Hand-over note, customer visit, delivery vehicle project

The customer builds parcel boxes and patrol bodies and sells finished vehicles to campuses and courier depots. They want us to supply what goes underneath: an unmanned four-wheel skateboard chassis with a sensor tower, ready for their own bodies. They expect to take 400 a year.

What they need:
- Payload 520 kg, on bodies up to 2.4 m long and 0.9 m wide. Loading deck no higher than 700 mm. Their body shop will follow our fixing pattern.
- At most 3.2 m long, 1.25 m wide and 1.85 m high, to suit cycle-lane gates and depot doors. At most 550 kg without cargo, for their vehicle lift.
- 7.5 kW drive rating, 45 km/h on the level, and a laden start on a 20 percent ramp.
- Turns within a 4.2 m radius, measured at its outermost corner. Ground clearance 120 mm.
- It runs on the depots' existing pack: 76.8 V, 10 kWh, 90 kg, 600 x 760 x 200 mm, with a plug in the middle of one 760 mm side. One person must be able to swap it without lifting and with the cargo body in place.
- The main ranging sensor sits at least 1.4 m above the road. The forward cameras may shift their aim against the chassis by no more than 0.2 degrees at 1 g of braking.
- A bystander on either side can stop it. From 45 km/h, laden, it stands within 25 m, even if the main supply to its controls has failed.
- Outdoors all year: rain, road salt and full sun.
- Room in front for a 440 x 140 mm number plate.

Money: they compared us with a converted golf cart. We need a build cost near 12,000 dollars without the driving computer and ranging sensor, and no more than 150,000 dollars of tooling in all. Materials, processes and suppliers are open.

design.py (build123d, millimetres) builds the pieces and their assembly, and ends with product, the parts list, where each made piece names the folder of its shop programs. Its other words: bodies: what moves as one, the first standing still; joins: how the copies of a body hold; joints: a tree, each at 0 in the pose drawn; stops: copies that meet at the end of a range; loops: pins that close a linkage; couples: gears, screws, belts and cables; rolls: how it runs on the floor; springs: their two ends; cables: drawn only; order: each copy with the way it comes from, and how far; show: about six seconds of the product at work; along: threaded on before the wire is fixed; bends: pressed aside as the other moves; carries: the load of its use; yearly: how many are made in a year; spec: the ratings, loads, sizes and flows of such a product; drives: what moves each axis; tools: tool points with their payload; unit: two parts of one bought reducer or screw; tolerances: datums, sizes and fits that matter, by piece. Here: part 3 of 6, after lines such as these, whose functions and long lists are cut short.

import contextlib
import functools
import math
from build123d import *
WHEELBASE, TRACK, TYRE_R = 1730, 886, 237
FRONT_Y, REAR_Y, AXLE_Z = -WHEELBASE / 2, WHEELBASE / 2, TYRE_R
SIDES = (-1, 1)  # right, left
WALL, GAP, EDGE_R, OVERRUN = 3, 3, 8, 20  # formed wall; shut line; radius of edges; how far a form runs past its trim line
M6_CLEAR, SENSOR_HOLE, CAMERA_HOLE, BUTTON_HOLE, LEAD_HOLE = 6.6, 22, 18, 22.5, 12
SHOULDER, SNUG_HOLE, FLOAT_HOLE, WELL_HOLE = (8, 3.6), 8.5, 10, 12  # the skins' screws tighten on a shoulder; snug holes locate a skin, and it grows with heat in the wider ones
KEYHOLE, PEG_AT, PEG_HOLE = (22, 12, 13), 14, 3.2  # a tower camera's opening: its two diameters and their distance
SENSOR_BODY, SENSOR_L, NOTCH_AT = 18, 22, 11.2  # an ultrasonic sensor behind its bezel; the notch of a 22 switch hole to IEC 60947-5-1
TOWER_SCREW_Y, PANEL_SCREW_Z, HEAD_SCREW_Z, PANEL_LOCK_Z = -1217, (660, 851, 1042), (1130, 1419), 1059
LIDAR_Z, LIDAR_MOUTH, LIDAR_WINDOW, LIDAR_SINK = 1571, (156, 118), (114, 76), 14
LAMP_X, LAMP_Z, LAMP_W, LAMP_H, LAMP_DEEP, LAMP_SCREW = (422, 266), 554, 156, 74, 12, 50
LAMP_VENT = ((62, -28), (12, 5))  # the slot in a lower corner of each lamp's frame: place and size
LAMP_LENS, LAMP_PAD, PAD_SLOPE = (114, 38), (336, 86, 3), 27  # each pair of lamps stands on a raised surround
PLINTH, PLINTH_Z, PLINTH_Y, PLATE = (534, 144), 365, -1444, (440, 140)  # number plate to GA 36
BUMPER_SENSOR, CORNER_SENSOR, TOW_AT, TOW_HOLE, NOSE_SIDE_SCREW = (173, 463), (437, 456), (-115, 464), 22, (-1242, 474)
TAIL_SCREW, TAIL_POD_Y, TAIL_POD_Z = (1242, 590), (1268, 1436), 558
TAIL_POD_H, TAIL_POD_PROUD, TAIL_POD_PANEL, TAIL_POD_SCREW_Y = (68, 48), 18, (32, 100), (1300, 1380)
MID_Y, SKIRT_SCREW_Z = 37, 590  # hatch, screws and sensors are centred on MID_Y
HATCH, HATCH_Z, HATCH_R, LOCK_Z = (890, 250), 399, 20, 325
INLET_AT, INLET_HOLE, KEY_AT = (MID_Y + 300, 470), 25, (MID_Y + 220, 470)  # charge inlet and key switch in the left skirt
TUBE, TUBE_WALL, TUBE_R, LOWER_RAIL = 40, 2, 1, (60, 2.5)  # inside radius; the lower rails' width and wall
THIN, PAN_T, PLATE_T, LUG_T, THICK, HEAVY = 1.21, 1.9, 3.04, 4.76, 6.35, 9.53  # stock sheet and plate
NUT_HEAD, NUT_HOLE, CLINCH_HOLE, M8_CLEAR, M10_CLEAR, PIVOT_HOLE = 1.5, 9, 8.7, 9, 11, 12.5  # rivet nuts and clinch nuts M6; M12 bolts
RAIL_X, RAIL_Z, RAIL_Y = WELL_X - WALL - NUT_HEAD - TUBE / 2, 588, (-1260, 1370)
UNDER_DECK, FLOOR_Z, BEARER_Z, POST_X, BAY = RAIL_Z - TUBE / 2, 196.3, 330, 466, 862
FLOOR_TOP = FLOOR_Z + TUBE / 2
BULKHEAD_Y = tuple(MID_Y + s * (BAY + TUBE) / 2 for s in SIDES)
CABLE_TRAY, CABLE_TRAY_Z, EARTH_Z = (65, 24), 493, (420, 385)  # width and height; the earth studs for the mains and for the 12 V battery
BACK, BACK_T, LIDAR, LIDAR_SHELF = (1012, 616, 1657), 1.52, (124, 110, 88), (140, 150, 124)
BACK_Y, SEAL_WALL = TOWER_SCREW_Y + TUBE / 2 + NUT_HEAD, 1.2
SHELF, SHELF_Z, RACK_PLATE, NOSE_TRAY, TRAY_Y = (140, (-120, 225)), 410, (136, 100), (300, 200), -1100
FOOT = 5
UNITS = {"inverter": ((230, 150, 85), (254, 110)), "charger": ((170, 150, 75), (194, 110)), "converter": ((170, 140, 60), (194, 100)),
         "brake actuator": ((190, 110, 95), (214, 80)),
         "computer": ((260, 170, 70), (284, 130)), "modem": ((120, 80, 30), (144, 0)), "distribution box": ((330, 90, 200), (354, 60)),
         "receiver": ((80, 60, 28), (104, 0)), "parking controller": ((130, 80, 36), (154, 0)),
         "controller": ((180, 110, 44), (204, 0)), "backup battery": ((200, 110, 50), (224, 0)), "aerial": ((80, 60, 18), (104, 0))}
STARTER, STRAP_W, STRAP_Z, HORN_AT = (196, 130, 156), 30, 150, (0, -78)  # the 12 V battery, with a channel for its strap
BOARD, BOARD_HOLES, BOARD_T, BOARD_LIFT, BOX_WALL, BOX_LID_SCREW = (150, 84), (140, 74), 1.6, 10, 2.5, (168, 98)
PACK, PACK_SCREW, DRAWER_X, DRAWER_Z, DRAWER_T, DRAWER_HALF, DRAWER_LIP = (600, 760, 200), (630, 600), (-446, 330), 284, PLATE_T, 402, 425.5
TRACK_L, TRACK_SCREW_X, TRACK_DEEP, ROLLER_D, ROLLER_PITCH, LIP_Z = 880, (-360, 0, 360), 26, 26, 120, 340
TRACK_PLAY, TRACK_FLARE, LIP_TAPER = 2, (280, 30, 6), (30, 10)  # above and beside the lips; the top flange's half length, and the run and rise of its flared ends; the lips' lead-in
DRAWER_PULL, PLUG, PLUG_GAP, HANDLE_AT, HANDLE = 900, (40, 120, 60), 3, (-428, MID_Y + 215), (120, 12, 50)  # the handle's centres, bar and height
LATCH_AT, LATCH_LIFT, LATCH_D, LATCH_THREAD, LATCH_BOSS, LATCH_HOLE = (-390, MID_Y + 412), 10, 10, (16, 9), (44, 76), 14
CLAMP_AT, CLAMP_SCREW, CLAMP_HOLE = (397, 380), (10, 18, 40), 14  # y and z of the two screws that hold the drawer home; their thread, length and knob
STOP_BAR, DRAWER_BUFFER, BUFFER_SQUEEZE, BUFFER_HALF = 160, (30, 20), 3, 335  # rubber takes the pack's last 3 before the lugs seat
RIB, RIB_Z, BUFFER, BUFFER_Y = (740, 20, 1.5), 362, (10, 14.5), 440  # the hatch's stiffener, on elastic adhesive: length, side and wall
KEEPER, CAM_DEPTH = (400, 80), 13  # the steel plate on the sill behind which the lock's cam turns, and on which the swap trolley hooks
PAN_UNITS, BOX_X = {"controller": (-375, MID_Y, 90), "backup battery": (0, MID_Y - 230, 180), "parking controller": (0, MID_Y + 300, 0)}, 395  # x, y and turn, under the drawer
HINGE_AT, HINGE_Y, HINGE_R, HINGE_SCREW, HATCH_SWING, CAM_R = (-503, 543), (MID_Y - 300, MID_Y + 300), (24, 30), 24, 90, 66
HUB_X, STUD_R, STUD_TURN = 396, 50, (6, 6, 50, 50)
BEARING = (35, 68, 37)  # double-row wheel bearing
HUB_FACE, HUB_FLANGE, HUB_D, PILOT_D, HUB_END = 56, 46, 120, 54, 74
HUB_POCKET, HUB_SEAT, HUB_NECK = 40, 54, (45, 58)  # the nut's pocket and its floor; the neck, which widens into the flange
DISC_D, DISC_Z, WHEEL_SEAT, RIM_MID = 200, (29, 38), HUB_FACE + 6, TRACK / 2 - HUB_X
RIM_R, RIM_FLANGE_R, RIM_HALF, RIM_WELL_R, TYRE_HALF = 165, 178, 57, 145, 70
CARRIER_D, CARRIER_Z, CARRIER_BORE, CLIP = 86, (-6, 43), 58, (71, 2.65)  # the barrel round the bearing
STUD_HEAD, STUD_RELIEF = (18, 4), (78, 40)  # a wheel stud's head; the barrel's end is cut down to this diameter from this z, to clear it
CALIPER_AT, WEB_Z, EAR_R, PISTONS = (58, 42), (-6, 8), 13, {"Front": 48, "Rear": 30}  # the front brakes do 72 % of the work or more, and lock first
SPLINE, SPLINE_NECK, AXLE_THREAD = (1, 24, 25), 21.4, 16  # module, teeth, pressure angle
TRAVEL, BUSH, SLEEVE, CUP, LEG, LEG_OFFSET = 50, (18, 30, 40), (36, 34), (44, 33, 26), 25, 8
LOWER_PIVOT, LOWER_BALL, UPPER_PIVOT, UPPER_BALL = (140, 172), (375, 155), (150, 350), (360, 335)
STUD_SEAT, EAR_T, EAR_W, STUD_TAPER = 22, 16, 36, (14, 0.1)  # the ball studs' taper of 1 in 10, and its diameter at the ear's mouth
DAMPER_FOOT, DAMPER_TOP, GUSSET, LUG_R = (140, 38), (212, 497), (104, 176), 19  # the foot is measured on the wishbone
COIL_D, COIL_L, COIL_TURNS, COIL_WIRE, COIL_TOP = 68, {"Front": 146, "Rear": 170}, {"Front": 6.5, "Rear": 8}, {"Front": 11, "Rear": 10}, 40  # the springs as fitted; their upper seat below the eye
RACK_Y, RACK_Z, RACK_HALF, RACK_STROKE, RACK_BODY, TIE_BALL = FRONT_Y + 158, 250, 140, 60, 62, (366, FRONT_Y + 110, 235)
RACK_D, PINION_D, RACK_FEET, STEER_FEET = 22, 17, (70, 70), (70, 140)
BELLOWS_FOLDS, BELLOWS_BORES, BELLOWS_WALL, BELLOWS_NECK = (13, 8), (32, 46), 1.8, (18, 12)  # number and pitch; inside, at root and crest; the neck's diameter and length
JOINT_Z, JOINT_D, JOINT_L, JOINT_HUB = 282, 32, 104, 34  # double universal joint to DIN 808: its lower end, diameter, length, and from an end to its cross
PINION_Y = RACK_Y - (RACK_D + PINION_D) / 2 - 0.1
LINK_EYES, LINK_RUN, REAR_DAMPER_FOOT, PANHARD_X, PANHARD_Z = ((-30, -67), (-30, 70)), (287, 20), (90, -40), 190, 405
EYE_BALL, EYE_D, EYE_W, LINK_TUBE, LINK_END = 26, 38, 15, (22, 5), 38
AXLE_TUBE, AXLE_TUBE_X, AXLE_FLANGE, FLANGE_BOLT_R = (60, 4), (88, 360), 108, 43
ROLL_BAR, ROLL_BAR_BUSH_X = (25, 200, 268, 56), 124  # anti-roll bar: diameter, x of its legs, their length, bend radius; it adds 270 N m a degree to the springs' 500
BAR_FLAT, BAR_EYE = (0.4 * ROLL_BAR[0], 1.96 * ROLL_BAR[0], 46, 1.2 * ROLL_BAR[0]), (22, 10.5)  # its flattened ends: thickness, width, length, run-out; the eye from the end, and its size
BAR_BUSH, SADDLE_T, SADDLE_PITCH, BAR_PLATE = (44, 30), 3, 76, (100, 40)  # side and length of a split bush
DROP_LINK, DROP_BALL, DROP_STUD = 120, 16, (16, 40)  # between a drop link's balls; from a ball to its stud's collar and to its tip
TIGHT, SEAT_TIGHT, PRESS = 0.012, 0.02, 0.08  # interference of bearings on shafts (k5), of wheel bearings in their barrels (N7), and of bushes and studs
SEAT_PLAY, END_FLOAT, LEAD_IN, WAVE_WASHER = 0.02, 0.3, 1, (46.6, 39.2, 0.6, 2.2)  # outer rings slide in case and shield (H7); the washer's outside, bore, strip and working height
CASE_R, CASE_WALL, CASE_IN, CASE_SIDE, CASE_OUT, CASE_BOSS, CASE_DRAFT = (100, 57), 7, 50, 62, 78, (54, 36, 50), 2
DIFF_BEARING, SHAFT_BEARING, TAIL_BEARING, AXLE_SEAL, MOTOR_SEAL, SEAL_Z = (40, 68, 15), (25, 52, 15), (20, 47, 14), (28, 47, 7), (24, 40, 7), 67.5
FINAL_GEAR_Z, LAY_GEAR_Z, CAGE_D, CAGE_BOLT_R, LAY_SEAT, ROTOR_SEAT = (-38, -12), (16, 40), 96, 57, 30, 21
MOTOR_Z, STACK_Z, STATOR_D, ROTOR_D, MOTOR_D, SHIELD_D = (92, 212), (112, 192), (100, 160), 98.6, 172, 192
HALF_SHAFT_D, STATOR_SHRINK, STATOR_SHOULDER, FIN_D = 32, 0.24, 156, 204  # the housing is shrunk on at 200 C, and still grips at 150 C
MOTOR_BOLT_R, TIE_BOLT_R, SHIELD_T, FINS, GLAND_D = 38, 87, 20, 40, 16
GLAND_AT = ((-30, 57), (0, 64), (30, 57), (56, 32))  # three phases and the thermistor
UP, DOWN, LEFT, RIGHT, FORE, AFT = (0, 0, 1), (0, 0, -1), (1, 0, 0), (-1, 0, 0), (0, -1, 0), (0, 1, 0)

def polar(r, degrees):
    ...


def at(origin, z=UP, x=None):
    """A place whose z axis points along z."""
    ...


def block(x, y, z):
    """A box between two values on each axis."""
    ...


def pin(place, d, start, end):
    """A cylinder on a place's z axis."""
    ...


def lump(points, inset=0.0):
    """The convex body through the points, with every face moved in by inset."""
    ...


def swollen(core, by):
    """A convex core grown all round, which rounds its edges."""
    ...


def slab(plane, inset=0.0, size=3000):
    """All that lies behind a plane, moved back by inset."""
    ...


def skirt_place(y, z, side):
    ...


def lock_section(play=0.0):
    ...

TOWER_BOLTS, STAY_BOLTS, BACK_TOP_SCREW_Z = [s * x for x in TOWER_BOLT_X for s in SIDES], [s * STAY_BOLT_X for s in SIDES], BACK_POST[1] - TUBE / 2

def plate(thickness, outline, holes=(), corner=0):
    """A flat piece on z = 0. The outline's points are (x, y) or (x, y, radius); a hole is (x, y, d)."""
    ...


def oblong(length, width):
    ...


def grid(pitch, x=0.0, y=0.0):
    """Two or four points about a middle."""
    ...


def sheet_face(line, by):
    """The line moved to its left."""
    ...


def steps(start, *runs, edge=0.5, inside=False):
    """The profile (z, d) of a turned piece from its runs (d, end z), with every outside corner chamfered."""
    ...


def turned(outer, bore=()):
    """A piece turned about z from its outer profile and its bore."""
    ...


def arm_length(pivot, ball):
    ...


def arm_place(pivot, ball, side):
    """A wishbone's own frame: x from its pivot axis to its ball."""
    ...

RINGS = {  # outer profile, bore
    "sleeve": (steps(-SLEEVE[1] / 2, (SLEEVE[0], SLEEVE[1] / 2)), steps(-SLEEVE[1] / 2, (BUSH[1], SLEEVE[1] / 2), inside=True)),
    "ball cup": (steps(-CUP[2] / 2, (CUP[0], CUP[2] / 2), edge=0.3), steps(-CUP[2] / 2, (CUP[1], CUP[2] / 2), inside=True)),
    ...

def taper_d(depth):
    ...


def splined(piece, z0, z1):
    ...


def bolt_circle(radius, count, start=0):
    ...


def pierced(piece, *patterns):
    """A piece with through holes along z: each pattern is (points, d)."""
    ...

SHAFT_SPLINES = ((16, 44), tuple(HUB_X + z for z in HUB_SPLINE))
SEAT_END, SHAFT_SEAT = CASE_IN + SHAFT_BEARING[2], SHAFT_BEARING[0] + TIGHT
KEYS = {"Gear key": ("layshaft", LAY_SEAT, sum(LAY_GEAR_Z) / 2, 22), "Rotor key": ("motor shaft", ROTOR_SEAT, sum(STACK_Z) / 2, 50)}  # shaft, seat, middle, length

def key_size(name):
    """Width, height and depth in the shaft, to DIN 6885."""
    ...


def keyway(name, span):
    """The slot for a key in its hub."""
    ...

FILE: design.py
def make_anti_roll_bar():
    """Its ends are flattened, and drilled for the drop links."""
    (d, half, leg, radius), (thick, wide, flat, run_out) = ROLL_BAR, BAR_FLAT
    with BuildPart() as bar:
        with BuildLine() as path:
            FilletPolyline((-half, leg - flat - run_out), (-half, 0), (half, 0), (half, leg - flat - run_out), radius=radius)
        with BuildSketch(Plane(origin=path.line @ 0, z_dir=path.line % 0)):
            Circle(d / 2)
        sweep()
        for s in SIDES:
            across = Plane(origin=(s * half, leg - flat, 0), x_dir=UP, z_dir=AFT)
            with BuildSketch(across.offset(-run_out)):
                Circle(d / 2)
            with BuildSketch(across):
                SlotOverall(wide, thick)
            loft()
            with BuildSketch(across):
                SlotOverall(wide, thick)
            extrude(amount=flat)
        add(pin(at((0, leg - BAR_EYE[0], 0), LEFT), BAR_EYE[1], -2 * half, 2 * half), mode=Mode.SUBTRACT)
    return bar.part


BAR_Y = BULKHEAD_Y[1] + TUBE / 2 + HEAVY + BAR_BUSH[0] / 2
DROP_X, DROP_Y = ROLL_BAR[1] + BAR_FLAT[0] / 2 + DROP_STUD[0], BAR_Y + ROLL_BAR[2] - BAR_EYE[0]
SADDLE_HOLES = [(x, y, 8) for x, y in grid((SADDLE_PITCH, 0))]


def make_bar_plate():
    return plate(HEAVY, oblong(*BAR_PLATE), SADDLE_HOLES, 6)


def make_drop_link_lug():
    """It is welded to the front of an axle tube. x runs aft from the axle, y upward."""
    x, y, r = DROP_Y - REAR_Y, FLOOR_Z + DROP_LINK - AXLE_Z, AXLE_TUBE[0] / 2
    return plate(HEAVY, [(6 - r, -16), (6 - r, 16), (2 - r, 24), (x + 16, y + 17, 14), (x - 17, y + 17, 14), (x - 17, y - 10, 14), (-r - 8, -16, 6)],
                 [(0, 0, 2 * r), (x, y, BAR_EYE[1])])


def motor_section():
    """The finned extrusion's outline, with a rib for each tie bolt."""
    points = []
    for k in range(FINS):
        half = 4.2 if k % (FINS // 4) == FINS // 8 else 1.1
        points += [polar(r, 360 * k / FINS + s * half) for s in SIDES for r in (MOTOR_D / 2, FIN_D / 2)[::-s]]
    return points


HOUSING_BORE = steps(MOTOR_Z[0], (STATOR_SHOULDER, STACK_Z[0]), (STATOR_D[1], MOTOR_Z[1]), edge=0)[:-1] + [(MOTOR_Z[1] - LEAD_IN, STATOR_D[1]),
                                                                                                         (MOTOR_Z[1], STATOR_D[1] + 2 * LEAD_IN)]

def make_motor_housing():
    with BuildPart() as housing:
        with BuildSketch(Plane.XY.offset(MOTOR_Z[0])):
            Polygon(*motor_section(), align=None)
            with Locations(*bolt_circle(TIE_BOLT_R, 4, 45)):
                Circle(3.5, mode=Mode.SUBTRACT)
        extrude(amount=MOTOR_Z[1] - MOTOR_Z[0], dir=UP)
        add(turned(HOUSING_BORE), mode=Mode.SUBTRACT)
    return housing.part


def make_rotor_spacer():
    return turned(*RINGS["rotor spacer"])


def make_front_shield():
    return pierced(turned(*RINGS["front shield"]), (bolt_circle(MOTOR_BOLT_R, 4, 45), 9), (bolt_circle(TIE_BOLT_R, 4, 45), 6))


RESOLVER_SCREWS = bolt_circle(34, 2)


def make_rear_shield():
    return pierced(turned(*RINGS["rear shield"]), (bolt_circle(TIE_BOLT_R, 4, 45), M6_CLEAR), (GLAND_AT, GLAND_D), (RESOLVER_SCREWS, 6))


# ======== Bought parts, modelled simply to their sizes
def joined(*shapes, less=()):
    with BuildPart() as piece:
        add(list(shapes))
        if less:
            add(list(less), mode=Mode.SUBTRACT)
    return piece.part


def rod(d, z0, z1, x=0.0, y=0.0):
    return pin(Pos(x, y, 0), d, z0, z1)


def ring(outer, bore, z0, z1):
    return turned([(z0, outer), (z1, outer)], [(z0, bore), (z1, bore)])


def hexagon(flats, z0, z1):
    with BuildPart() as prism:
        with BuildSketch(Plane.XY.offset(z0)):
            RegularPolygon(flats / 2, 6, major_radius=False)
        extrude(amount=z1 - z0)
    return prism.part


def tablet(size, corner, z0, z1, edge=0):
    """A block with rounded corners, and a rounded upper edge if asked."""
    with BuildPart() as body:
        with BuildSketch(Plane.XY.offset(z0)):
            RectangleRounded(*size[:2], corner)
        extrude(amount=z1 - z0)
        if edge:
            fillet(body.faces().sort_by(Axis.Z)[-1].edges(), edge)
    return body.part


SCREWS = {"Pivot bolt": ("ISO4014", 12, 70), "Tower bolt": ("ISO4017", 12, 100), "Caliper bolt": ("ISO4017", 10, 25), "Gear screw": ("ISO4762", 8, 35),
          "Shield screw": ("ISO4762", 8, 30), "Flange screw": ("ISO4762", 8, 25), "Saddle screw": ("ISO4762", 8, 16),
          "Pack screw": ("ISO7380", 8, 20), "Tie bolt": ("ISO4762", 6, 150), "Case screw": ("ISO4762", 6, 25),
          "Box screw": ("ISO4762", 6, 16), "Foot screw": ("ISO4762", 6, 14), "Unit screw": ("ISO4762", 6, 12), "Button screw": ("ISO7380", 6, 20),
          "Handle screw": ("ISO7380", 6, 12), "Lid screw": ("ISO7045", 4, 10), "Board screw": ("ISO7045", 3, 6)}
SHOULDER_SCREWS = {"Tower screw": (22, SHOULDER[1], 16), "Skin screw": (18, SHOULDER[1], 16),  # head, shoulder and length of thread; M6
                   "Fascia screw": (15, SHOULDER[1], 8), "Lamp screw": (15, WALL, 8)}
NUTS = {"Lock nut": ("ISO7040", 12, 10.8), "Jam nut": ("ISO4035", 14, 7), "Drop link nut": ("ISO7040", 10, 8.4), "Mounting nut": ("ISO7040", 8, 6.8), "Box nut": ("ISO7040", 6, 5.2)}
FLATS = {6: 10, 8: 13, 10: 16, 12: 18, 14: 21}


def make_screw(name):
    standard, d, length = SCREWS[name]
    if standard in ("ISO4014", "ISO4017"):
        return joined(rod(d, -length, 0), hexagon(FLATS[d], 0, {10: 6.4, 12: 7.5}[d]))
    head = {"ISO4762": [(0, FLATS.get(d)), (d, FLATS.get(d))], "ISO7380": [(0, 1.75 * d), (0.1 * d, 1.75 * d), (0.35 * d, 1.35 * d), (0.55 * d, 0.8 * d)],
            "ISO7045": [(0, 2 * d - 0.4 * (d < 4)), (0.35 * d, 2 * d - 0.4 * (d < 4)), (0.78 * d, 1.15 * d)]}[standard]
    return joined(turned([(-length, d), (0, d), *head]), less=[hexagon(0.66 * d, head[-1][0] - 0.4 * d, d)])


def make_nut(name):
    standard, d, height = NUTS[name]
    return joined(hexagon(FLATS[d], 0, height), *[turned([(height, 1.4 * d), (height + 0.3 * d, 1.2 * d)])] * (standard == "ISO7040"), less=[rod(d, 0, 2 * height)])


def make_rivet_nut():
    return turned(steps(-14, (8.9, 0), (13, NUT_HEAD), edge=0), steps(-14, (6, -7.5), (7.2, NUT_HEAD), edge=0))


def make_shoulder_screw(name):
    head, shoulder, length = SHOULDER_SCREWS[name]
    return joined(turned([(-shoulder - length, 6), (-shoulder, 6), (-shoulder, SHOULDER[0]), (0, SHOULDER[0]), (0, head), (1.2, head - 1), (2.6, 10)]),
                  less=[hexagon(4, -0.4, 3)])


def make_pod_screw():
    return turned([(-16, 0.8), (-12.6, 4.2), (0, 4.2), (0, 8), (2, 8), (3.5, 5.2)])


def make_clinch_nut():
    return turned(steps(-0.9, (CLINCH_HOLE, 0), (11, 4), edge=0), steps(-0.9, (6, 4), edge=0))


def make_earth_stud():
    return turned(steps(0, (14, 2), (6, 13), edge=0))


def make_earth_lug():
    return joined(rod(12, 0, 1), block((0, 12), (-2.5, 2.5), (0, 1)), pin(at((0, 0, 3), LEFT), 6, 10, 22), less=[rod(6.4, 0, 1)])


def make_panel_nut(d):
    return joined(hexagon(d + 4, 0, 4), less=[rod(d, 0, 4)])


def make_ring_nut(d):
    return ring(d + 4, d, 0, 3)


def make_edge_trim():
    """It grips a sheet that ends at x = 0 and lies on z = 0."""
    half = CABLE_TRAY[0] / 2 - 5
    return joined(block((-7, 2), (-half, half), (-1.5, THIN + 1.5)), less=[block((-7, 0), (-half, half), (0, THIN))])


def make_gland():
    return joined(rod(GLAND_D, -8, 0), hexagon(20, 0, 5), turned([(5, 19), (20, 19), (26, 15)]), less=[rod(10.2, -8, 26)])


def race(size, play):
    bore, outer, width = size
    land = bore + 0.32 * (outer - bore)
    return [(0, land + 6 * play), (width / 3 - play, land + 6 * play), (width / 3 - play, (land + outer) / 2 + 2 * play), (2 * width / 3 + play, (land + outer) / 2 + 2 * play),
            (2 * width / 3 + play, land + 6 * play), (width, land + 6 * play)]


def make_inner_ring(size, balls=True):
    return turned(race(size, 0)[::1 if balls else 5], steps(0, (size[0], size[2]), edge=0))


def make_outer_ring(size, balls=True):
    return turned(steps(0, (size[1], size[2]), edge=0), race(size, 0.1)[::1 if balls else 5])


def make_seal(size):
    d, outer, w = size
    return turned([(0, outer - 1), (0.1 * w, outer), (w, outer)],
                  [(0, d + 3), (0.28 * w, d + 3), (0.72 * w, d), (w, d + 3.2), (w - 0.1, d + 5), (0.3 * w, d + 5), (0.3 * w, outer - 4), (w, outer - 4)])


def make_sealing_cap():
    _, outer, w = MOTOR_SEAL
    return joined(turned([(0, outer), (0.9 * w, outer), (w, outer - 1)]), less=[rod(outer - 4, 2, w)])


def make_circlip():
    return joined(ring(CLIP[0], BEARING[1] - 9, 0, 2.5), less=[block((-4, 4), (-CLIP[0], 0), (0, 2.5))])


def make_key(name):
    with BuildPart() as key:
        with BuildSketch():
            SlotOverall(KEYS[name][3], key_size(name)[0])
        extrude(amount=key_size(name)[1])
    return key.part


def make_wave_washer():
    """Three waves; they stand 0.2 into the bearing and into the shield."""
    outer, bore, strip, height = WAVE_WASHER
    rise, row = (height + 0.4 - strip) / 2, [0.4 * k for k in range(-3, 4)]
    sheet = Face.make_surface_from_array_of_points([[(u * outer / 2, v * outer / 2, (height - strip) / 2 + rise * (u**3 - 3 * u * v**2)) for u in row] for v in row])
    with BuildPart() as washer:
        extrude(sheet, amount=strip, dir=UP)
        add(ring(outer, bore, -height, 2 * height), mode=Mode.INTERSECT)
    return washer.part


def make_dowel():
    return turned(steps(0, (6, 20), edge=0.6))


def make_drain_plug():
    return joined(rod(12, -10.5, 0), rod(17, 0, 4), less=[hexagon(6, -3, 4)])


def make_breather():
    return joined(rod(12, -10.5, 0), hexagon(16, 0, 6), turned(steps(6, (10, 9), (15, 14), edge=1)), less=[rod(4, -10.5, 12), pin(at((0, 0, 7.5), LEFT), 2, -6, 6)])


# ---- Pivots, ball joints and coil-overs
def make_bush():
    """Its steel shell is as long as the sleeve; rubber lips at both ends take the thrust of braking."""
    shell, end = SLEEVE[1] / 2, BUSH[2] / 2 - 0.5
    return turned(steps(-end, (BUSH[1] - 2, -shell), (BUSH[1] + PRESS, shell), (BUSH[1] - 2, end), edge=0), steps(-end, (BUSH[0] + 0.1, end), edge=0))


def make_bush_core():
    return ring(BUSH[0], 12.2, -BUSH[2] / 2, BUSH[2] / 2)


def make_bar_bush():
    """One half of a split bush; its lips keep it in the saddle."""
    (side, length), half = BAR_BUSH, lambda width, y0, y1: block((-width / 2, width / 2), (y0, y1), (0, BAR_BUSH[0] / 2))
    return joined(half(side, -length / 2, length / 2), *[half(side + 2 * SADDLE_T, s * length / 2, s * (length / 2 + 4)) for s in SIDES],
                  less=[pin(at((0, 0, 0), AFT), ROLL_BAR[0], -length, length)])


def make_saddle():
    (side, length), reach = BAR_BUSH, SADDLE_PITCH / 2 + 11
    span = (-length / 2, length / 2)
    return joined(block((-reach, reach), span, (0, SADDLE_T)), block((-side / 2 - SADDLE_T, side / 2 + SADDLE_T), span, (0, side + SADDLE_T)),
                  less=[block((-side / 2, side / 2), span, (0, side)), *[rod(M8_CLEAR, 0, SADDLE_T, x, y) for x, y, _ in SADDLE_HOLES]])


def ball(d, x=0.0):
    return Solid.make_sphere(d / 2, Plane((x, 0, 0)))


BALL_D, BALL_NECK, BALL_LIP, STUD_END = 22, 11, 6, 56


def make_ball_socket():
    """It screws into its cup, and the wheel's load seats its hexagon."""
    half = CUP[2] / 2
    return joined(hexagon(36, -half - 6, -half), rod(CUP[1], -half, half), less=[ball(BALL_D + 0.1), turned([(BALL_LIP, BALL_D - 2), (half, CUP[1] - 5)])])


def make_ball_stud():
    """Its taper ends inside the ear, so that the nut draws it home."""
    taper = [(STUD_SEAT + depth, taper_d(depth)) for depth in (-2, EAR_T - 2)]
    return joined(ball(BALL_D), turned([(0, BALL_NECK), (STUD_SEAT - 6, BALL_NECK), *taper, (taper[1][0], 12), (STUD_END, 12)]))


def make_drop_link():
    """Two ball sockets on a rod along x; both studs point along z."""
    ends = (0, DROP_LINK)
    return joined(*[rod(DROP_BALL + 10, -11, 4, x) for x in ends], pin(at((0, 0, -2), LEFT), 10, *ends), less=[ball(DROP_BALL + 0.1, x) for x in ends])


def make_drop_link_stud():
    collar, tip = DROP_STUD
    return joined(ball(DROP_BALL), rod(8.5, 0, collar), hexagon(17, collar - 5, collar), rod(10, collar, tip))


def make_eye_ball():
    return joined(ball(EYE_BALL), rod(17, -BUSH[2] / 2, BUSH[2] / 2), less=[rod(12.2, -BUSH[2], BUSH[2])])


def eye_ring(z):
    """The eye round a pivot ball, with the bolt along x."""
    return Pos(0, 0, z) * joined(pin(at((0, 0, 0), LEFT), EYE_D, -EYE_W / 2, EYE_W / 2), less=[ball(EYE_BALL + 0.1)])


def make_rod_end():
    return joined(eye_ring(0), rod(14, EYE_BALL / 2 + 2, LINK_END + 24))


def damper_foot(side, swing=0.0):
    return (arm_place(LOWER_PIVOT, LOWER_BALL, side) * Rot(0, -swing, 0) * Pos(DAMPER_FOOT[0], 0, DAMPER_FOOT[1])).position


ARM_SWING = round(math.degrees(math.asin(TRAVEL / arm_length(LOWER_PIVOT, LOWER_BALL))), 1)
DAMPERS = {"Front": [(damper_foot(1, swing) - Vector(DAMPER_TOP[0], FRONT_Y, DAMPER_TOP[1])).length for swing in (ARM_SWING, 0, -ARM_SWING)],  # from eye to eye: shut, as drawn, open
           "Rear": [DAMPER_TOP[1] - AXLE_Z - REAR_DAMPER_FOOT[1] + k * TRAVEL for k in (-1, 0, 1)]}
PISTON_Z = (92, 104)


def make_damper(end):
    shut, length, out = DAMPERS[end]
    seat, top = length - COIL_TOP - COIL_L[end], PISTON_Z[1] + out - length
    return joined(eye_ring(0), turned(steps(EYE_BALL / 2 + 2, (14, 30), (34, seat - 6), (COIL_D + 4, seat), (40, top + 12), edge=0)),
                  less=[rod(28.1, PISTON_Z[0] + shut - length, top), rod(12.1, top, top + 12)])


def make_damper_rod(end):
    length = DAMPERS[end][1]
    return joined(eye_ring(length), turned(steps(PISTON_Z[0], (28, PISTON_Z[1]), (12, length - COIL_TOP - 8), (40, length - COIL_TOP),
                                                 (COIL_D + 4, length - COIL_TOP + 6), (14, length - EYE_BALL / 2 - 2), edge=0)))


def make_spring(end):
    wire = COIL_WIRE[end]
    with BuildPart() as coil:
        with BuildLine() as path:
            Helix((COIL_L[end] - wire) / COIL_TURNS[end], COIL_L[end] - wire, (COIL_D - wire) / 2, center=(0, 0, wire / 2))
        with BuildSketch(Plane(origin=path.line @ 0, z_dir=path.line % 0)):
            Circle(wire / 2)
        sweep(is_frenet=True)
    return coil.part


# ---- Steering, about the middle of the rack
RACK_FOOT_Z, PINION_OFF, DRIVE_HEX = FLOOR_TOP + THICK - RACK_Z, PINION_Y - RACK_Y, (13, 22)
TIE_ROD_L, TIE_ROD_D = math.dist((RACK_HALF, RACK_Y, RACK_Z), TIE_BALL), 12
ACROSS = at((0, 0, 0), LEFT)


def make_rack_housing():
    return joined(pin(ACROSS, 40, -RACK_BODY, RACK_BODY), rod(40, RACK_FOOT_Z, 30, 0, PINION_OFF), tablet([v + 20 for v in RACK_FEET], 10, RACK_FOOT_Z, RACK_FOOT_Z + 8),
                  less=[pin(ACROSS, RACK_D + 0.2, -RACK_BODY, RACK_BODY), rod(PINION_D + 0.1, -18, 30, 0, PINION_OFF), rod(24.2, 17.9, 24.1, 0, PINION_OFF),
                        *[rod(9, RACK_FOOT_Z, 0, *point) for point in grid(RACK_FEET)]])


def make_rack():
    ends = [pin(ACROSS, 30, *sorted((s * (RACK_BODY + RACK_STROKE), s * (RACK_HALF + BALL_LIP)))) for s in SIDES]
    return joined(pin(ACROSS, RACK_D, -RACK_BODY - RACK_STROKE, RACK_BODY + RACK_STROKE), *ends, less=[ball(BALL_D + 0.1, s * RACK_HALF) for s in SIDES])


def make_pinion():
    top = JOINT_Z - RACK_Z
    return joined(rod(PINION_D, -17.9, top), rod(24, 18, 24), hexagon(DRIVE_HEX[0], top, top + DRIVE_HEX[1]))


def make_tie_rod():
    socket = joined(rod(30, -13, BALL_LIP, TIE_ROD_L), pin(ACROSS, TIE_ROD_D, 20, TIE_ROD_L - 12), less=[ball(BALL_D + 0.1, TIE_ROD_L)])
    return joined(ball(BALL_D), pin(ACROSS, BALL_NECK, 0, 20), pin(ACROSS, 17, TIE_ROD_L - 70, TIE_ROD_L - 40), socket)


def make_bellows():
    """Its collar grips the housing and its neck the tie rod, which leans toward x. Their clips are left out"""
    (count, pitch), (neck_d, neck_l), lean = BELLOWS_FOLDS, BELLOWS_NECK, math.acos((TIE_BALL[0] - RACK_HALF) / TIE_ROD_L)
    line = [(RACK_BODY - 10, 40), (RACK_BODY, 40), *[(RACK_BODY + pitch * k / 2, BELLOWS_BORES[k % 2]) for k in range(1, 2 * count + 1)]]
    end, root = line[-1]
    outside = [(z, d + 2 * BELLOWS_WALL) for z, d in [*line, (end + BELLOWS_WALL, root)]]
    neck = Pos((end - RACK_HALF) * math.tan(lean), 0, end) * Rot(0, math.degrees(lean), 0)
    return joined(turned(outside, [*line, (end, 0), (end + BELLOWS_WALL, 0)]), pin(neck, neck_d, -2, neck_l), less=[pin(neck, TIE_ROD_D, -neck_l, neck_l)])


def make_jointed_shaft():
    """Two hubs, two crosses and the yoke between them."""
    crosses = [(JOINT_HUB - 6, JOINT_HUB + 6), (JOINT_L - JOINT_HUB - 6, JOINT_L - JOINT_HUB + 6)]
    return joined(turned(steps(0, *[run for z0, z1 in crosses for run in ((JOINT_D, z0), (JOINT_D - 8, z1))], (JOINT_D, JOINT_L), edge=0)),
                  less=[hexagon(DRIVE_HEX[0] + 0.05, z, z + DRIVE_HEX[1] + 1) for z in (0, JOINT_L - DRIVE_HEX[1] - 1)])


STEER_END = at((176, 22, 38), LEFT, UP)
STEER_PORTS = [STEER_END * Pos(s * 13, 0, 0) for s in SIDES]  # the backup supply and the main one


def make_steering_motor():
    return joined(tablet([v + 18 for v in STEER_FEET], 9, 0, 8), turned(steps(8, (92, 62), (50, 76), edge=3)), pin(STEER_END, 38, -218, -124),
                  pin(STEER_END, 56, -124, -10), *[pin(place, 18, -10, 0) for place in STEER_PORTS],
                  less=[rod(PINION_D + 0.1, 0, 55.1), rod(60.2, 29.9, 46.1), *[rod(9, 0, 8, *point) for point in grid(STEER_FEET)]])


def make_steering_output():
    low = JOINT_Z + JOINT_L - SHELF_Z - THICK
    return joined(hexagon(DRIVE_HEX[0], low - DRIVE_HEX[1], low), rod(PINION_D, low, 55), rod(60, 30, 46))


# ---- Differential and motor
def make_differential():
    z0, z1 = SHAFT_SPLINES[0]
    cage = steps(-SEAT_END, (DIFF_BEARING[0] + TIGHT, -CASE_IN), (46, -48), (2 * CAGE_BOLT_R + 18, FINAL_GEAR_Z[0]), (CAGE_D, 47), (46, CASE_IN),
                 (DIFF_BEARING[0] + TIGHT, SEAT_END))
    inside = steps(-SEAT_END, (30, -z1 - 0.1), (50.2, 0.1 - z0), (30, z0 - 0.1), (50.2, z1 + 0.1), (30, SEAT_END), edge=0)
    return joined(turned(cage, inside), less=[rod(8, -48, FINAL_GEAR_Z[0], *point) for point in bolt_circle(CAGE_BOLT_R, 6)])


def make_side_gear():
    return splined(rod(50, *SHAFT_SPLINES[0]), *SHAFT_SPLINES[0])


def make_stator():
    z0, z1 = STACK_Z
    outer, bore = (STATOR_D[1] - 8, STATOR_D[1] + STATOR_SHRINK), (STATOR_D[0] + 4, STATOR_D[0])
    return turned(*[steps(z0 - 14, (winding, z0), (stack, z1), (winding, z1 + 14), edge=0) for winding, stack in (outer, bore)])


def make_rotor():
    return joined(ring(ROTOR_D, ROTOR_SEAT, *STACK_Z), less=[keyway("Rotor key", STACK_Z)])


def make_resolver():
    return joined(tablet((84, 20), 9, 0, 5), turned(steps(0, (54, 18), (12, 24), edge=1)),
                  less=[rod(31, 0, 14), *[rod(M6_CLEAR, 0, 5, *point) for point in RESOLVER_SCREWS]])


def make_resolver_rotor():
    return ring(30, 12, 2, 12)


# ---- Wheels and brakes
def make_wheel():
    half = [(RIM_HALF + 9, RIM_FLANGE_R), (RIM_HALF + 3, RIM_FLANGE_R), (RIM_HALF, RIM_FLANGE_R - 3), (RIM_HALF, RIM_R), (RIM_HALF - 20, RIM_R),
            (RIM_HALF - 32, RIM_WELL_R + 3)]
    under = [(RIM_HALF + 9, RIM_FLANGE_R - 3), (RIM_HALF + 5, RIM_FLANGE_R - 3), (RIM_HALF + 3, RIM_FLANGE_R - 5), (RIM_HALF + 3, RIM_R - 1), (RIM_HALF + 1, RIM_R - 3),
             (RIM_HALF - 19, RIM_R - 3), (RIM_HALF - 31, RIM_WELL_R)]
    across = lambda points: [(RIM_MID + s * u, 2 * r) for s in SIDES for u, r in points[::-s]]
    with BuildPart() as wheel:
        with BuildSketch(Plane.XZ):
            with BuildLine():
                dish = [(PILOT_D / 2 + 0.05, 0), (68, 0), (94, 23), (110, 23), (122, 2), (RIM_WELL_R + 1, -6)]
                for lift in (0, 4):
                    FilletPolyline(*[(r, WHEEL_SEAT + z + lift) for r, z in dish], radius=9)
                for r, z in (dish[0], dish[-1]):
                    Line((r, WHEEL_SEAT + z), (r, WHEEL_SEAT + z + 4))
            make_face()
        revolve(axis=Axis.Z)
        for points, d in ((bolt_circle(STUD_R, 4), 12.6), (bolt_circle(131, 12), 22)):
            with Locations(*points):
                Cylinder(d / 2, 300, mode=Mode.SUBTRACT)
        add(turned(across(half), across(under)))
    return wheel.part


def make_tyre():
    with BuildPart() as tyre:
        with BuildSketch(Plane.XZ):
            with BuildLine():
                for s in SIDES:
                    point = lambda r, u: (r, RIM_MID + s * u)
                    Polyline(point(TYRE_R - 12, 0), point(TYRE_R - 14, RIM_HALF - 8), point(RIM_FLANGE_R + 22, TYRE_HALF - 8), point(RIM_R, RIM_HALF - 14),
                             point(RIM_R, RIM_HALF),
                             point(RIM_FLANGE_R, RIM_HALF), point(RIM_FLANGE_R + 1, RIM_HALF + 7))
                    Spline(point(RIM_FLANGE_R + 1, RIM_HALF + 7), point(RIM_FLANGE_R + 24, TYRE_HALF), point(TYRE_R - 9, TYRE_HALF - 7), point(TYRE_R, TYRE_HALF - 28),
                           tangents=((1, s * 0.5), (0, -s)))
                    Line(point(TYRE_R, TYRE_HALF - 28), point(TYRE_R, 0))
            make_face()
        revolve(axis=Axis.Z)
    return tyre.part


def make_brake_disc():
    outer, inside = steps(DISC_Z[0], (DISC_D, DISC_Z[1]), (HUB_D + 13, WHEEL_SEAT)), steps(DISC_Z[0], (HUB_D + 1, HUB_FACE), (PILOT_D + 0.1, WHEEL_SEAT), edge=0)
    return pierced(turned(outer, inside), (bolt_circle(STUD_R, 4), 12.6))


def make_wheel_stud():
    return turned(steps(HUB_FLANGE - STUD_HEAD[1], (STUD_HEAD[0], HUB_FLANGE), (12 + PRESS, HUB_FACE), (12, WHEEL_SEAT + 22), edge=0))


def make_wheel_nut():
    return joined(rod(22, 0, 3), hexagon(17, 3, 18), turned([(18, 16.6), (23, 15), (26, 8)]), less=[rod(12, 0, 21)])


def make_hub_nut():
    return joined(rod(34, 0, 4), hexagon(24, 4, 16), less=[rod(AXLE_THREAD, 0, 16), rod(AXLE_THREAD + 1, 0, 2)])


def make_hub_cap():
    return joined(turned([(-7, HUB_POCKET - 1), (-6, HUB_POCKET + 0.8), (0, HUB_POCKET + 0.8), (0, HUB_POCKET + 4), (3, HUB_POCKET + 2), (5, 24)]),
                  less=[rod(HUB_POCKET - 6, -7, 1.5)])


PISTON_X, HOSE_PORT, PARK_PORT = 88, at((88, 0, -16), DOWN), at((128, 0, -36), DOWN)


def caliper(piston):
    (x, y), back, (inner, outer), rim = CALIPER_AT, WEB_Z[1], DISC_Z, DISC_D / 2 + 2
    return joined(block((x, rim), (-y, y), (back, back + 14)), *[rod(2 * EAR_R, back, back + 14, x, s * y) for s in SIDES], rod(piston + 8, -8, back, PISTON_X),
                  pin(HOSE_PORT, 14, -8, 0), block((70, rim + 20), (-35, 35), (back, outer + 12)),
                  less=[block((0, rim), (-35, 35), (inner - 0.2, outer + 0.2)), *[rod(10, back, back + 14, x, s * y) for s in SIDES]])


def make_front_caliper():
    return caliper(PISTONS["Front"])


def make_rear_caliper():
    return joined(caliper(PISTONS["Rear"]), pin(PARK_PORT, 30, -42, -8), pin(PARK_PORT, 12, -8, 0), block((PISTON_X + 12, PARK_PORT.position.X), (-15, 15), (-26, -4)))


# ---- Drawer and hatch
def make_roller_track():
    top, half, (reach, run, rise) = LIP_Z - BEARER_Z, (-TRACK_L / 2, TRACK_L / 2), TRACK_FLARE
    rollers = [rod(ROLLER_D, 2, TRACK_DEEP - 4, ROLLER_PITCH * (k - 3.5), top - ROLLER_D / 2) for k in range(8)]
    roof = top + DRAWER_T + TRACK_PLAY
    line = [(-reach - run, roof + rise), (-reach, roof), (reach, roof), (reach + run, roof + rise)]
    with BuildPart() as flange:
        with BuildSketch():
            Polygon(*line, *[(x, y + 2) for x, y in line[::-1]], align=None)
        extrude(amount=TRACK_DEEP)
    return joined(block(half, (-TUBE / 2, roof + 2), (0, 2)), block(half, (-TUBE / 2, 2 - TUBE / 2), (0, TRACK_DEEP)), flange.part, *rollers,
                  less=[rod(M6_CLEAR, 0, 2, x) for x in TRACK_SCREW_X])


PLUG_Z = 360


def make_battery_pack():
    """Its cells and their management board lie inside. Its plug has a lead-in, and the plug's shoulder stays clear of the socket."""
    face, z = BOX_X - UNITS["distribution box"][0][1] / 2, PLUG_Z - DRAWER_Z - DRAWER_T
    plug = lambda x0, x1, grow: block((x0, x1), (-PLUG[1] / 2 - grow, PLUG[1] / 2 + grow), (z - PLUG[2] / 2 - grow, z + PLUG[2] / 2 + grow))
    with BuildPart() as nose:
        add(plug(0, face + PLUG[0] - PLUG_GAP, 0))
        chamfer(nose.faces().sort_by(Axis.X)[-1].edges(), 5)
    return joined(tablet(PACK, 20, 0, PACK[2], 8), *[Pos(0, y, 0) * tablet((PACK_SCREW[0] + 28, 60), 6, 0, 6) for y in (-PACK_SCREW[1] / 2, PACK_SCREW[1] / 2)],
                  plug(0, face - PLUG_GAP, 8), nose.part, less=[rod(9, 0, 6, *point) for point in grid(PACK_SCREW)])


LATCH_TIP = LIP_Z - 5 - (BEARER_Z + TUBE / 2 + THICK)


def make_latch_body():
    return joined(rod(LATCH_THREAD[0], -LATCH_THREAD[1], 0), hexagon(19, 0, 26), less=[rod(LATCH_D + 0.1, -LATCH_THREAD[1], 26), rod(14.1, 4, 8 + LATCH_LIFT)])


def make_latch_pin():
    """Its spring always presses it down. The lip lifts it by its bevel on the way in, and meets its square side on the way out.
    It has no knob: the swap trolley's pull handle screws into its end."""
    return joined(turned(steps(LATCH_TIP, (LATCH_D, 4), (14, 8), (LATCH_D, 25), edge=0.8)),
                  less=[slab(Plane(origin=(LATCH_D / 2 - 1, 0, LATCH_TIP), z_dir=(1, 0, 1)), size=30), rod(6, 13, 26)])


def make_clamp_screw():
    """Unless it is tight, its knob keeps the hatch from shutting."""
    d, length, knob = CLAMP_SCREW
    return joined(turned([(-length, d - 3), (1.5 - length, d), (0, d), *steps(0, (24, knob - 14), (knob, knob), edge=1)]),
                  less=[rod(14, knob - 14, knob, *point) for point in bolt_circle(knob / 2 + 2, 6)])


def make_drawer_buffer():
    return turned([(-16, 6), (0, 6), *steps(0, DRAWER_BUFFER, edge=1)])


def make_handle():
    centres, bar, height = HANDLE
    with BuildPart() as bow:
        with BuildLine(Plane.YZ) as path:
            FilletPolyline(*[(s * centres / 2, z) for s in SIDES for z in (0, height - bar / 2)[::-s]], radius=1.5 * bar)
        with BuildSketch(Plane(origin=path.line @ 0)):
            Circle(bar / 2)
        sweep()
        add([rod(6, 0, 12, 0, s * centres / 2) for s in SIDES], mode=Mode.SUBTRACT)
    return bow.part


def make_buffer():
    return turned([(-BUFFER[1], 0.84 * BUFFER[0]), (0, BUFFER[0])])


def make_hinge_base(play):
    """About the hatch's axis; its web stops the arm at both ends of its swing."""
    top, rail, gap = UNDER_DECK - NUT_HEAD - HINGE_AT[1], -RAIL_X - HINGE_AT[0], 10 + play
    width = (-gap - 3.8, gap + 3.8)
    cheeks = [block((-5, 20), (s * gap, s * width[1]), (-14, top)) for s in SIDES]
    return joined(block((-5, rail + 12), (-HINGE_SCREW - 9, HINGE_SCREW + 9), (top - 4, top)), *cheeks, block((8, 20), width, (3, top)),
                  block((-5, -3), width, (-14, -7)), pin(at((0, 0, 0), AFT), 4, *width),
                  less=[rod(M6_CLEAR, top - 4, top, rail, s * HINGE_SCREW) for s in SIDES])


def make_hinge_arm():
    (r0, r1), door = HINGE_R, Pos(-HINGE_AT[0], 0, -HINGE_AT[1]) * skirt_place(0, HATCH_Z, -1)
    neck = joined(pin(at((0, 0, 0), AFT), 2 * r1, -10, 10), less=[pin(at((0, 0, 0), AFT), 2 * r0, -10, 10), block((-r1, r1), (-10, 10), (0, r1))])
    leaf = door * block((-30, 30), (HATCH[1] / 2 - 60, HATCH[1] / 2 - 6), (-WALL - 3, -WALL))
    return joined(neck, leaf, block((0, r1), (-10, 10), (-3, 3)), pin(at((0, 0, 0), AFT), 9, -10, 10),
                  less=[pin(at((0, 0, 0), AFT), 4.1, -10, 10), door * block((-40, 40), (0, HATCH[1]), (-WALL, 40))])


def make_lock_barrel():
    with BuildPart() as barrel:
        extrude(lock_section(), amount=-18)
        add(turned([(0, 36), (2, 35), (4, 30)]))
        add([rod(14.1, -18, 1), rod(20.1, 1, 4)], mode=Mode.SUBTRACT)
    return barrel.part


def make_lock_plug():
    return joined(turned(steps(-18.1, (14, 1.1), (20, 4), edge=0)), block((-4, 4), (-4, 4), (-21.1, -18)), less=[block((-1, 1), (-6, 6), (-4, 4))])


def make_lock_cam():
    with BuildPart() as cam:
        with BuildSketch(Plane.YZ):
            line = [(10, -19.6), (-24, -19.6), (-32, -CAM_DEPTH - 1.5), (-CAM_R, -CAM_DEPTH - 1.5)]
            Polygon(*sheet_face(line, 1.5), *sheet_face(line, -1.5)[::-1], align=None)
        extrude(amount=9, both=True)
        Box(8, 8, 60, mode=Mode.SUBTRACT)
    return cam.part


# ---- Electrical units
SOCKETS = {"inverter": 8, "charger": 2, "converter": 3, "brake actuator": 6, "computer": 18, "modem": 4, "distribution box": 20, "receiver": 2, "parking controller": 4,
           "backup battery": 5, "aerial": 2}
SIDE_SOCKETS = ("computer", "modem", "receiver", "parking controller", "backup battery", "aerial")
END_SOCKETS = [at((s * (UNITS["distribution box"][0][0] / 2 + 12), 0, z), (s, 0, 0)) for s, z in ((-1, 35), (1, 30), (1, 56), (-1, 61))]  # low in the distribution box's ends


def socket(name, k):
    """The mouth of a unit's socket: on its top, or on its side toward y."""
    (length, width, height), count = UNITS[name][0], SOCKETS[name]
    rows = 1 + (count > 8)
    u, v = (length - 40) * ((k // rows + 0.5) / (count // rows) - 0.5), 30 * (k % rows - (rows - 1) / 2)
    return at((u, width / 2 + 12, height / 2 + v), AFT) if name in SIDE_SOCKETS else at((u, v, height + 12))


def unit_foot(name):
    pitch = UNITS[name][1]
    return joined(tablet((pitch[0] + 18, pitch[1] + 20), 6, 0, FOOT), less=[rod(M6_CLEAR, 0, FOOT, *point) for point in grid(pitch)])

def make_unit(name):
    """A sealed case on a foot, with cooling fins and keyed sockets."""
    length, width, height = size = UNITS[name][0]
    slots = [block((x - 3, x + 3), (s * 32, s * width), (height - 16, height)) for x in range(16 - length // 2, length // 2 - 12, 12) for s in SIDES] * (width > 120)
    dock = [block((-PLUG[1] / 2 - 0.5, PLUG[1] / 2 + 0.5), (width / 2 - PLUG[0] - 1, width),
                  [PLUG_Z - FLOOR_TOP - PAN_T + s * (PLUG[2] + 1) / 2 for s in SIDES])] * (name == "distribution box")
    tank = [turned(steps(0, (56, 40), (36, 52), edge=3)).moved(at((0, width / 2 - 1, height / 2), AFT))] * (name == "brake actuator")
    mouths = [socket(name, k) for k in range(SOCKETS[name])] + END_SOCKETS * (name == "distribution box")
    return joined(unit_foot(name), tablet(size, 6, 0, height), *tank, *[pin(mouth, 16, -13, 0) for mouth in mouths], less=slots + dock)


def make_controller_box():
    length, width, height = size = UNITS["controller"][0]
    hollow = joined(tablet((length - 2 * BOX_WALL, width - 2 * BOX_WALL), 4, FOOT, height),
                    less=[*[rod(10, 0, height, *point) for point in grid(BOX_LID_SCREW)], *[rod(7, 0, BOARD_LIFT, *point) for point in grid(BOARD_HOLES)]])
    holes = [*[rod(4, height - 12, height, *point) for point in grid(BOX_LID_SCREW)], *[rod(3, BOARD_LIFT - 7, BOARD_LIFT, *point) for point in grid(BOARD_HOLES)],
             *[pin(place, GLAND_D + 0.2, -BOX_WALL, 0) for place in box_glands()]]
    return joined(unit_foot("controller"), tablet(size, 6, 0, height), less=[hollow, *holes])


def box_glands():
    return [at((s * UNITS["controller"][0][0] / 2, 26, 18), (s, 0, 0)) for s in SIDES]


def make_controller_lid():
    return joined(tablet(UNITS["controller"][0], 6, 0, BOX_WALL), less=[rod(4.5, 0, BOX_WALL, *point) for point in grid(BOX_LID_SCREW)])


def make_controller_board():
    return plate(BOARD_T, oblong(*BOARD), [(*point, 3.2) for point in grid(BOARD_HOLES)])


POLES = [at((s * 42, -42, STARTER[2] + 16)) for s in SIDES]


def make_starter_battery():
    return joined(tablet(STARTER, 6, 0, STARTER[2]), *[pin(place, 17, -16, 0) for place in POLES],
                  less=[block((-STARTER[0], STARTER[0]), (-STRAP_W / 2 - 0.2, STRAP_W / 2 + 0.2), (STRAP_Z, STARTER[2]))])


def make_terminal_fuse():
    return joined(tablet((26, 26), 4, -14, 12), less=[rod(17, -14, 0)])


HORN_PORT = at((0, -32, 45), FORE)


def make_horn():
    return joined(block((-12, 12), (-22, 10), (0, 3)), block((-12, 12), (-15, -12), (0, 45)), pin(HORN_PORT, 72, -18, -6), pin(HORN_PORT, 14, -6, 0),
                  less=[rod(M6_CLEAR, 0, 3)])


LIDAR_FEET, LIDAR_PORT = (90, 60), at((0, LIDAR[1] / 2 + 10, 30), AFT)


def make_lidar():
    """Its window is curved."""
    half, radius = LIDAR_WINDOW[0] / 2 - 2, 160
    window = block((-half, half), (-LIDAR[1], 0), (LIDAR[2] / 2 + 4 - LIDAR_WINDOW[1] / 2, LIDAR[2] / 2 - 4 + LIDAR_WINDOW[1] / 2))
    window &= rod(2 * radius, 0, LIDAR[2], 0, radius - LIDAR[1] / 2 - 13)
    return joined(tablet(LIDAR, 4, 0, LIDAR[2]), window, pin(LIDAR_PORT, 16, -10, 0), less=[rod(6, 0, 12, *point) for point in grid(LIDAR_FEET)])


# ---- Fittings on the skins: z = 0 is the skin's outer face
CAMERA_L, SNAP_L, BUTTON_L, LEAD_L, INLET_L = 20, 7, 36, 6, 30


def make_camera():
    """A sealed lens barrel, with a rain hood above it and a peg behind the hood."""
    return joined(turned([(-CAMERA_L, CAMERA_HOLE), (0, CAMERA_HOLE), (0, 23), (3, 22), (3, 14), (4.5, 8)]), rod(KEYHOLE[1], 0, 3, 0, KEYHOLE[2]),
                  rod(PEG_HOLE - 0.2, -2.4, 0, 0, PEG_AT))


def bezel(rise):
    return [(0, 30), (rise - 1, 30 - rise / 2), (rise, 27 - rise / 2), (rise, 17), (rise - 1, 16)]


def make_bumper_sensor():
    return turned([(-SENSOR_L, SENSOR_HOLE), (0, SENSOR_HOLE), *bezel(2)])


def snap_stem(d, length):
    """Four barbed arms for a hole in a skin."""
    return joined(turned([(-length, d - 1.5), (-WALL - 1, d + 0.8), (-WALL - 0.2, d + 0.8), (-WALL - 0.2, d - 0.2), (0, d - 0.2)]),
                  less=[rod(d - 2.6, -length, 0), block((-2, 2), (-d, d), (-length, 0)), block((-d, d), (-2, 2), (-length, 0))])


LEAD_OUT = at((0, -8, 1.7 - SNAP_L), FORE)  # the skirts' sensors and markers snap in; their leads leave downward, between skirt and rail


def make_side_sensor(rise):
    return joined(turned(bezel(rise)), rod(SENSOR_BODY, -SENSOR_L, -SNAP_L - 1), rod(16, -SENSOR_L, 0), snap_stem(SENSOR_HOLE, SNAP_L))


def make_marker_lamp():
    return joined(tablet((64, 25), 11, 0, 13, 8), rod(16, -SNAP_L, 0), snap_stem(SENSOR_HOLE, SNAP_L))


def make_button(d, rise):
    return turned([(-BUTTON_L, 22), (0, 22), (0, d), (rise - 3, d), (rise - 1, d - 5), (rise, d / 2)])


def make_keyed_button(d, rise):
    """A lug under its bezel lies in the hole's notch."""
    return joined(make_button(d, rise), rod(PEG_HOLE - 0.2, 0.4 - WALL, 0, 0, NOTCH_AT))


def make_lamp_housing():
    return joined(tablet((LAMP_W, LAMP_H), 8, 0, LAMP_DEEP), rod(LEAD_HOLE - 1, -LEAD_L, 0), less=[rod(6, 0, 10, s * LAMP_SCREW) for s in SIDES])


def make_light_guide():
    return joined(tablet((LAMP_W - 6, LAMP_H - 8), 7, 0, 5, 2), less=[tablet(LAMP_LENS, 3, 0, 5), Pos(*LAMP_VENT[0], 0) * tablet(LAMP_VENT[1], 2, 0, 5)])


def make_lamp_lens(facets):
    pitch = LAMP_LENS[0] / facets
    return joined(tablet(LAMP_LENS, 3, 0, 1), *[Pos(pitch * (k + 0.5) - LAMP_LENS[0] / 2, 0, 0) * tablet((pitch - 4, LAMP_LENS[1] - 12), 3, 0, 3, 1.5)
                                                for k in range(facets)])


def make_tail_pod():
    """A camera that looks out from the side, about its middle screw line; y runs aft."""
    mid, (tall, low) = sum(TAIL_POD_SCREW_Y) / 2, TAIL_POD_H
    front, back = (y - mid for y in TAIL_POD_Y)
    hull = swollen(lump([(s * (h / 2 - z / 5), y + way * z / 3, z) for s in SIDES for y, h, way in ((front, tall, 1), (back, low, 0)) for z in (-8, TAIL_POD_PROUD)],
                        4), 4)
    return joined(hull & block((-50, 50), (-100, 100), (0, 50)), pin(at((0, back - 14, TAIL_POD_PROUD - 2)), 26, 0, 6), rod(LEAD_HOLE - 1, -LEAD_L, 0),
                  less=[Pos(0, front + 70, 0) * tablet(TAIL_POD_PANEL, 5, TAIL_POD_PROUD - 2, TAIL_POD_PROUD + 1), *[rod(6, 0, 10, 0, y - mid) for y in TAIL_POD_SCREW_Y]])


def make_number_plate():
    return tablet(PLATE, 8, 0, 6, 2)


def make_tow_cap():
    return joined(turned([(0, 37), (1.5, 36), (2, 33)]), snap_stem(TOW_HOLE, 9))


def make_back_seal():
    """It grips the sides and the top of the tower's back sheet, and presses on the skins."""
    width, z0, z1 = BACK
    outline = lambda grow, corner: [(-width / 2 - grow, 0), (width / 2 + grow, 0), (width / 2 + grow, z1 - z0 + grow, corner), (-width / 2 - grow, z1 - z0 + grow, corner)]
    return joined(Pos(0, 0, -SEAL_WALL) * plate(BACK_T + 2 * SEAL_WALL, outline(GAP + 0.3, 6)), less=[plate(BACK_T, outline(0, 8)), Pos(0, 0, -5) * plate(10, outline(-6, 2))])


def make_charge_inlet():
    return turned(steps(-INLET_L, (INLET_HOLE, 0), (56, 4), (48, 12), edge=1))


# ======== Assembly: where each copy lies, what it moves with, what it is joined to, and how it comes in
PLACES, BODIES, JOINS, BENCHES = {}, {"frame": []}, [], [[]]
HAND, TOGETHER = {-1: "right", 1: "left"}, "together"


def move(way, travel):
    return tuple(round(v * travel, 2) + 0.0 for v in way)


def step(names, path):
    if len(path) == 1:
        return {"put": names, "from": list(move(Vector(path[0]).normalized(), 1)), "travel": round(Vector(path[0]).length, 1)}
    return {"put": names, "path": [list(leg) for leg in path]} if path else {"put": names}


def put(name, place, *path, body="frame", **joins):
    """Adds a copy. Its path leads from its place outward: moves, or a length along its own z axis, or TOGETHER with the copy before."""
    PLACES.setdefault(name, []).append(place)
    copy = f"{name}-{len(PLACES[name])}"
    BODIES.setdefault(body, []).append(copy)
    JOINS.extend([copy, other, how] for how, others in joins.items() for other in ([others] if isinstance(others, str) else others))
    if path == (TOGETHER,):
        BENCHES[-1][-1]["put"].append(copy)
    else:
        BENCHES[-1].append(step([copy], [leg if isinstance(leg, tuple) else move(Plane(place).z_dir, leg) for leg in path]))
    return copy


@contextlib.contextmanager
def bench(name, *path):
    """What is put inside is built aside, and then comes in as one."""
    BENCHES.append([])
    yield
    built = BENCHES.pop()
    BENCHES[-1] += [{"group": name, "steps": built}, step([f"@{name}"], path)]


def screws(name, places, body="frame", *then):
    return [put(name, place, SCREWS[name][2] + 4, *then, body=body) for place in places]


def shoulder_screws(name, seats):
    """A seat is the place where the shoulder tightens."""
    for seat in seats:
        put(name, seat * Pos(0, 0, SHOULDER_SCREWS[name][1]), 24)


def behind(place, depth=WALL):
    """The place on the far face of a skin or a plate, looking away from it."""
    return place * Pos(0, 0, -depth) * Rot(180, 0, 0)


def through_bolts(places, grip, body="frame"):
    screws("Flange screw", places, body)
    for place in places:
        put("Mounting nut", behind(place, grip), 14, body=body)


def nutted(name, place, nuts, *path, **joins):
    """A plate with its clinch nuts, which are pressed in before it is welded."""
    with bench(name.lower(), *[leg if isinstance(leg, tuple) else move(Plane(place).z_dir, leg) for leg in path]):
        sheet = put(name, place, **joins)
        for x, y, *_ in nuts:
            put("Clinch nut", behind(place * Pos(x, y, 0), 0), 6, press=sheet)
    return sheet


def crush_sleeves(tube_copy, z, row=TOWER_BOLTS, y=TOWER_SCREW_Y):
    for x in row:
        put("Crush sleeve", Pos(x, y, z - TUBE / 2), TUBE + 4, weld=tube_copy)


def pivot_bolt(middle, way, body="frame", *then):
    """A bolt through a pair of lugs, with its head toward way."""
    place, grip = at(middle, way), BUSH[2] / 2 + LUG_T
    screws("Pivot bolt", [place * Pos(0, 0, grip)], body, *then)
    put("Lock nut", place * Rot(180, 0, 0) * Pos(0, 0, grip), 24, *then, body=body)


def rivet_nut(place, tube_copy):
    """Its head's top lies at the place."""
    put("Rivet nut", place * Pos(0, 0, -NUT_HEAD), 18, crimp=tube_copy)


def cheeks(middle, normal, x):
    """The places of two plates of LUG_T that hold a bush between them."""
    return [at(middle, normal, x) * Pos(0, 0, z) for z in (-BUSH[2] / 2 - LUG_T, BUSH[2] / 2)]


def sideways(side, travel=60):
    return move(LEFT, side * travel)


ABOVE, BELOW, AHEAD, BEHIND = (move(way, 60) for way in (UP, DOWN, FORE, AFT))
REAR_FOOT_Y, HALF_TUBE = REAR_Y + REAR_DAMPER_FOOT[0], TUBE / 2


LATCH, STOP_BAR_X = Pos(*LATCH_AT, BEARER_Z + HALF_TUBE + THICK), PACK[0] / 2 - BUFFER_SQUEEZE + DRAWER_BUFFER[1] + NUT_HEAD + HALF_TUBE


BAR_PLATES = {s: at((s * ROLL_BAR_BUSH_X, BAR_Y - BAR_BUSH[0] / 2, FLOOR_Z), AFT, UP) for s in SIDES}  # the faces on which the anti-roll bar's bushes lie


def across_bay(x, side, thickness):
    """The place of a plate that stands across one side of the bay, from x inward."""
    return at((x + thickness * (side < 0), MID_Y, 0), (side, 0, 0), (0, side, 0))
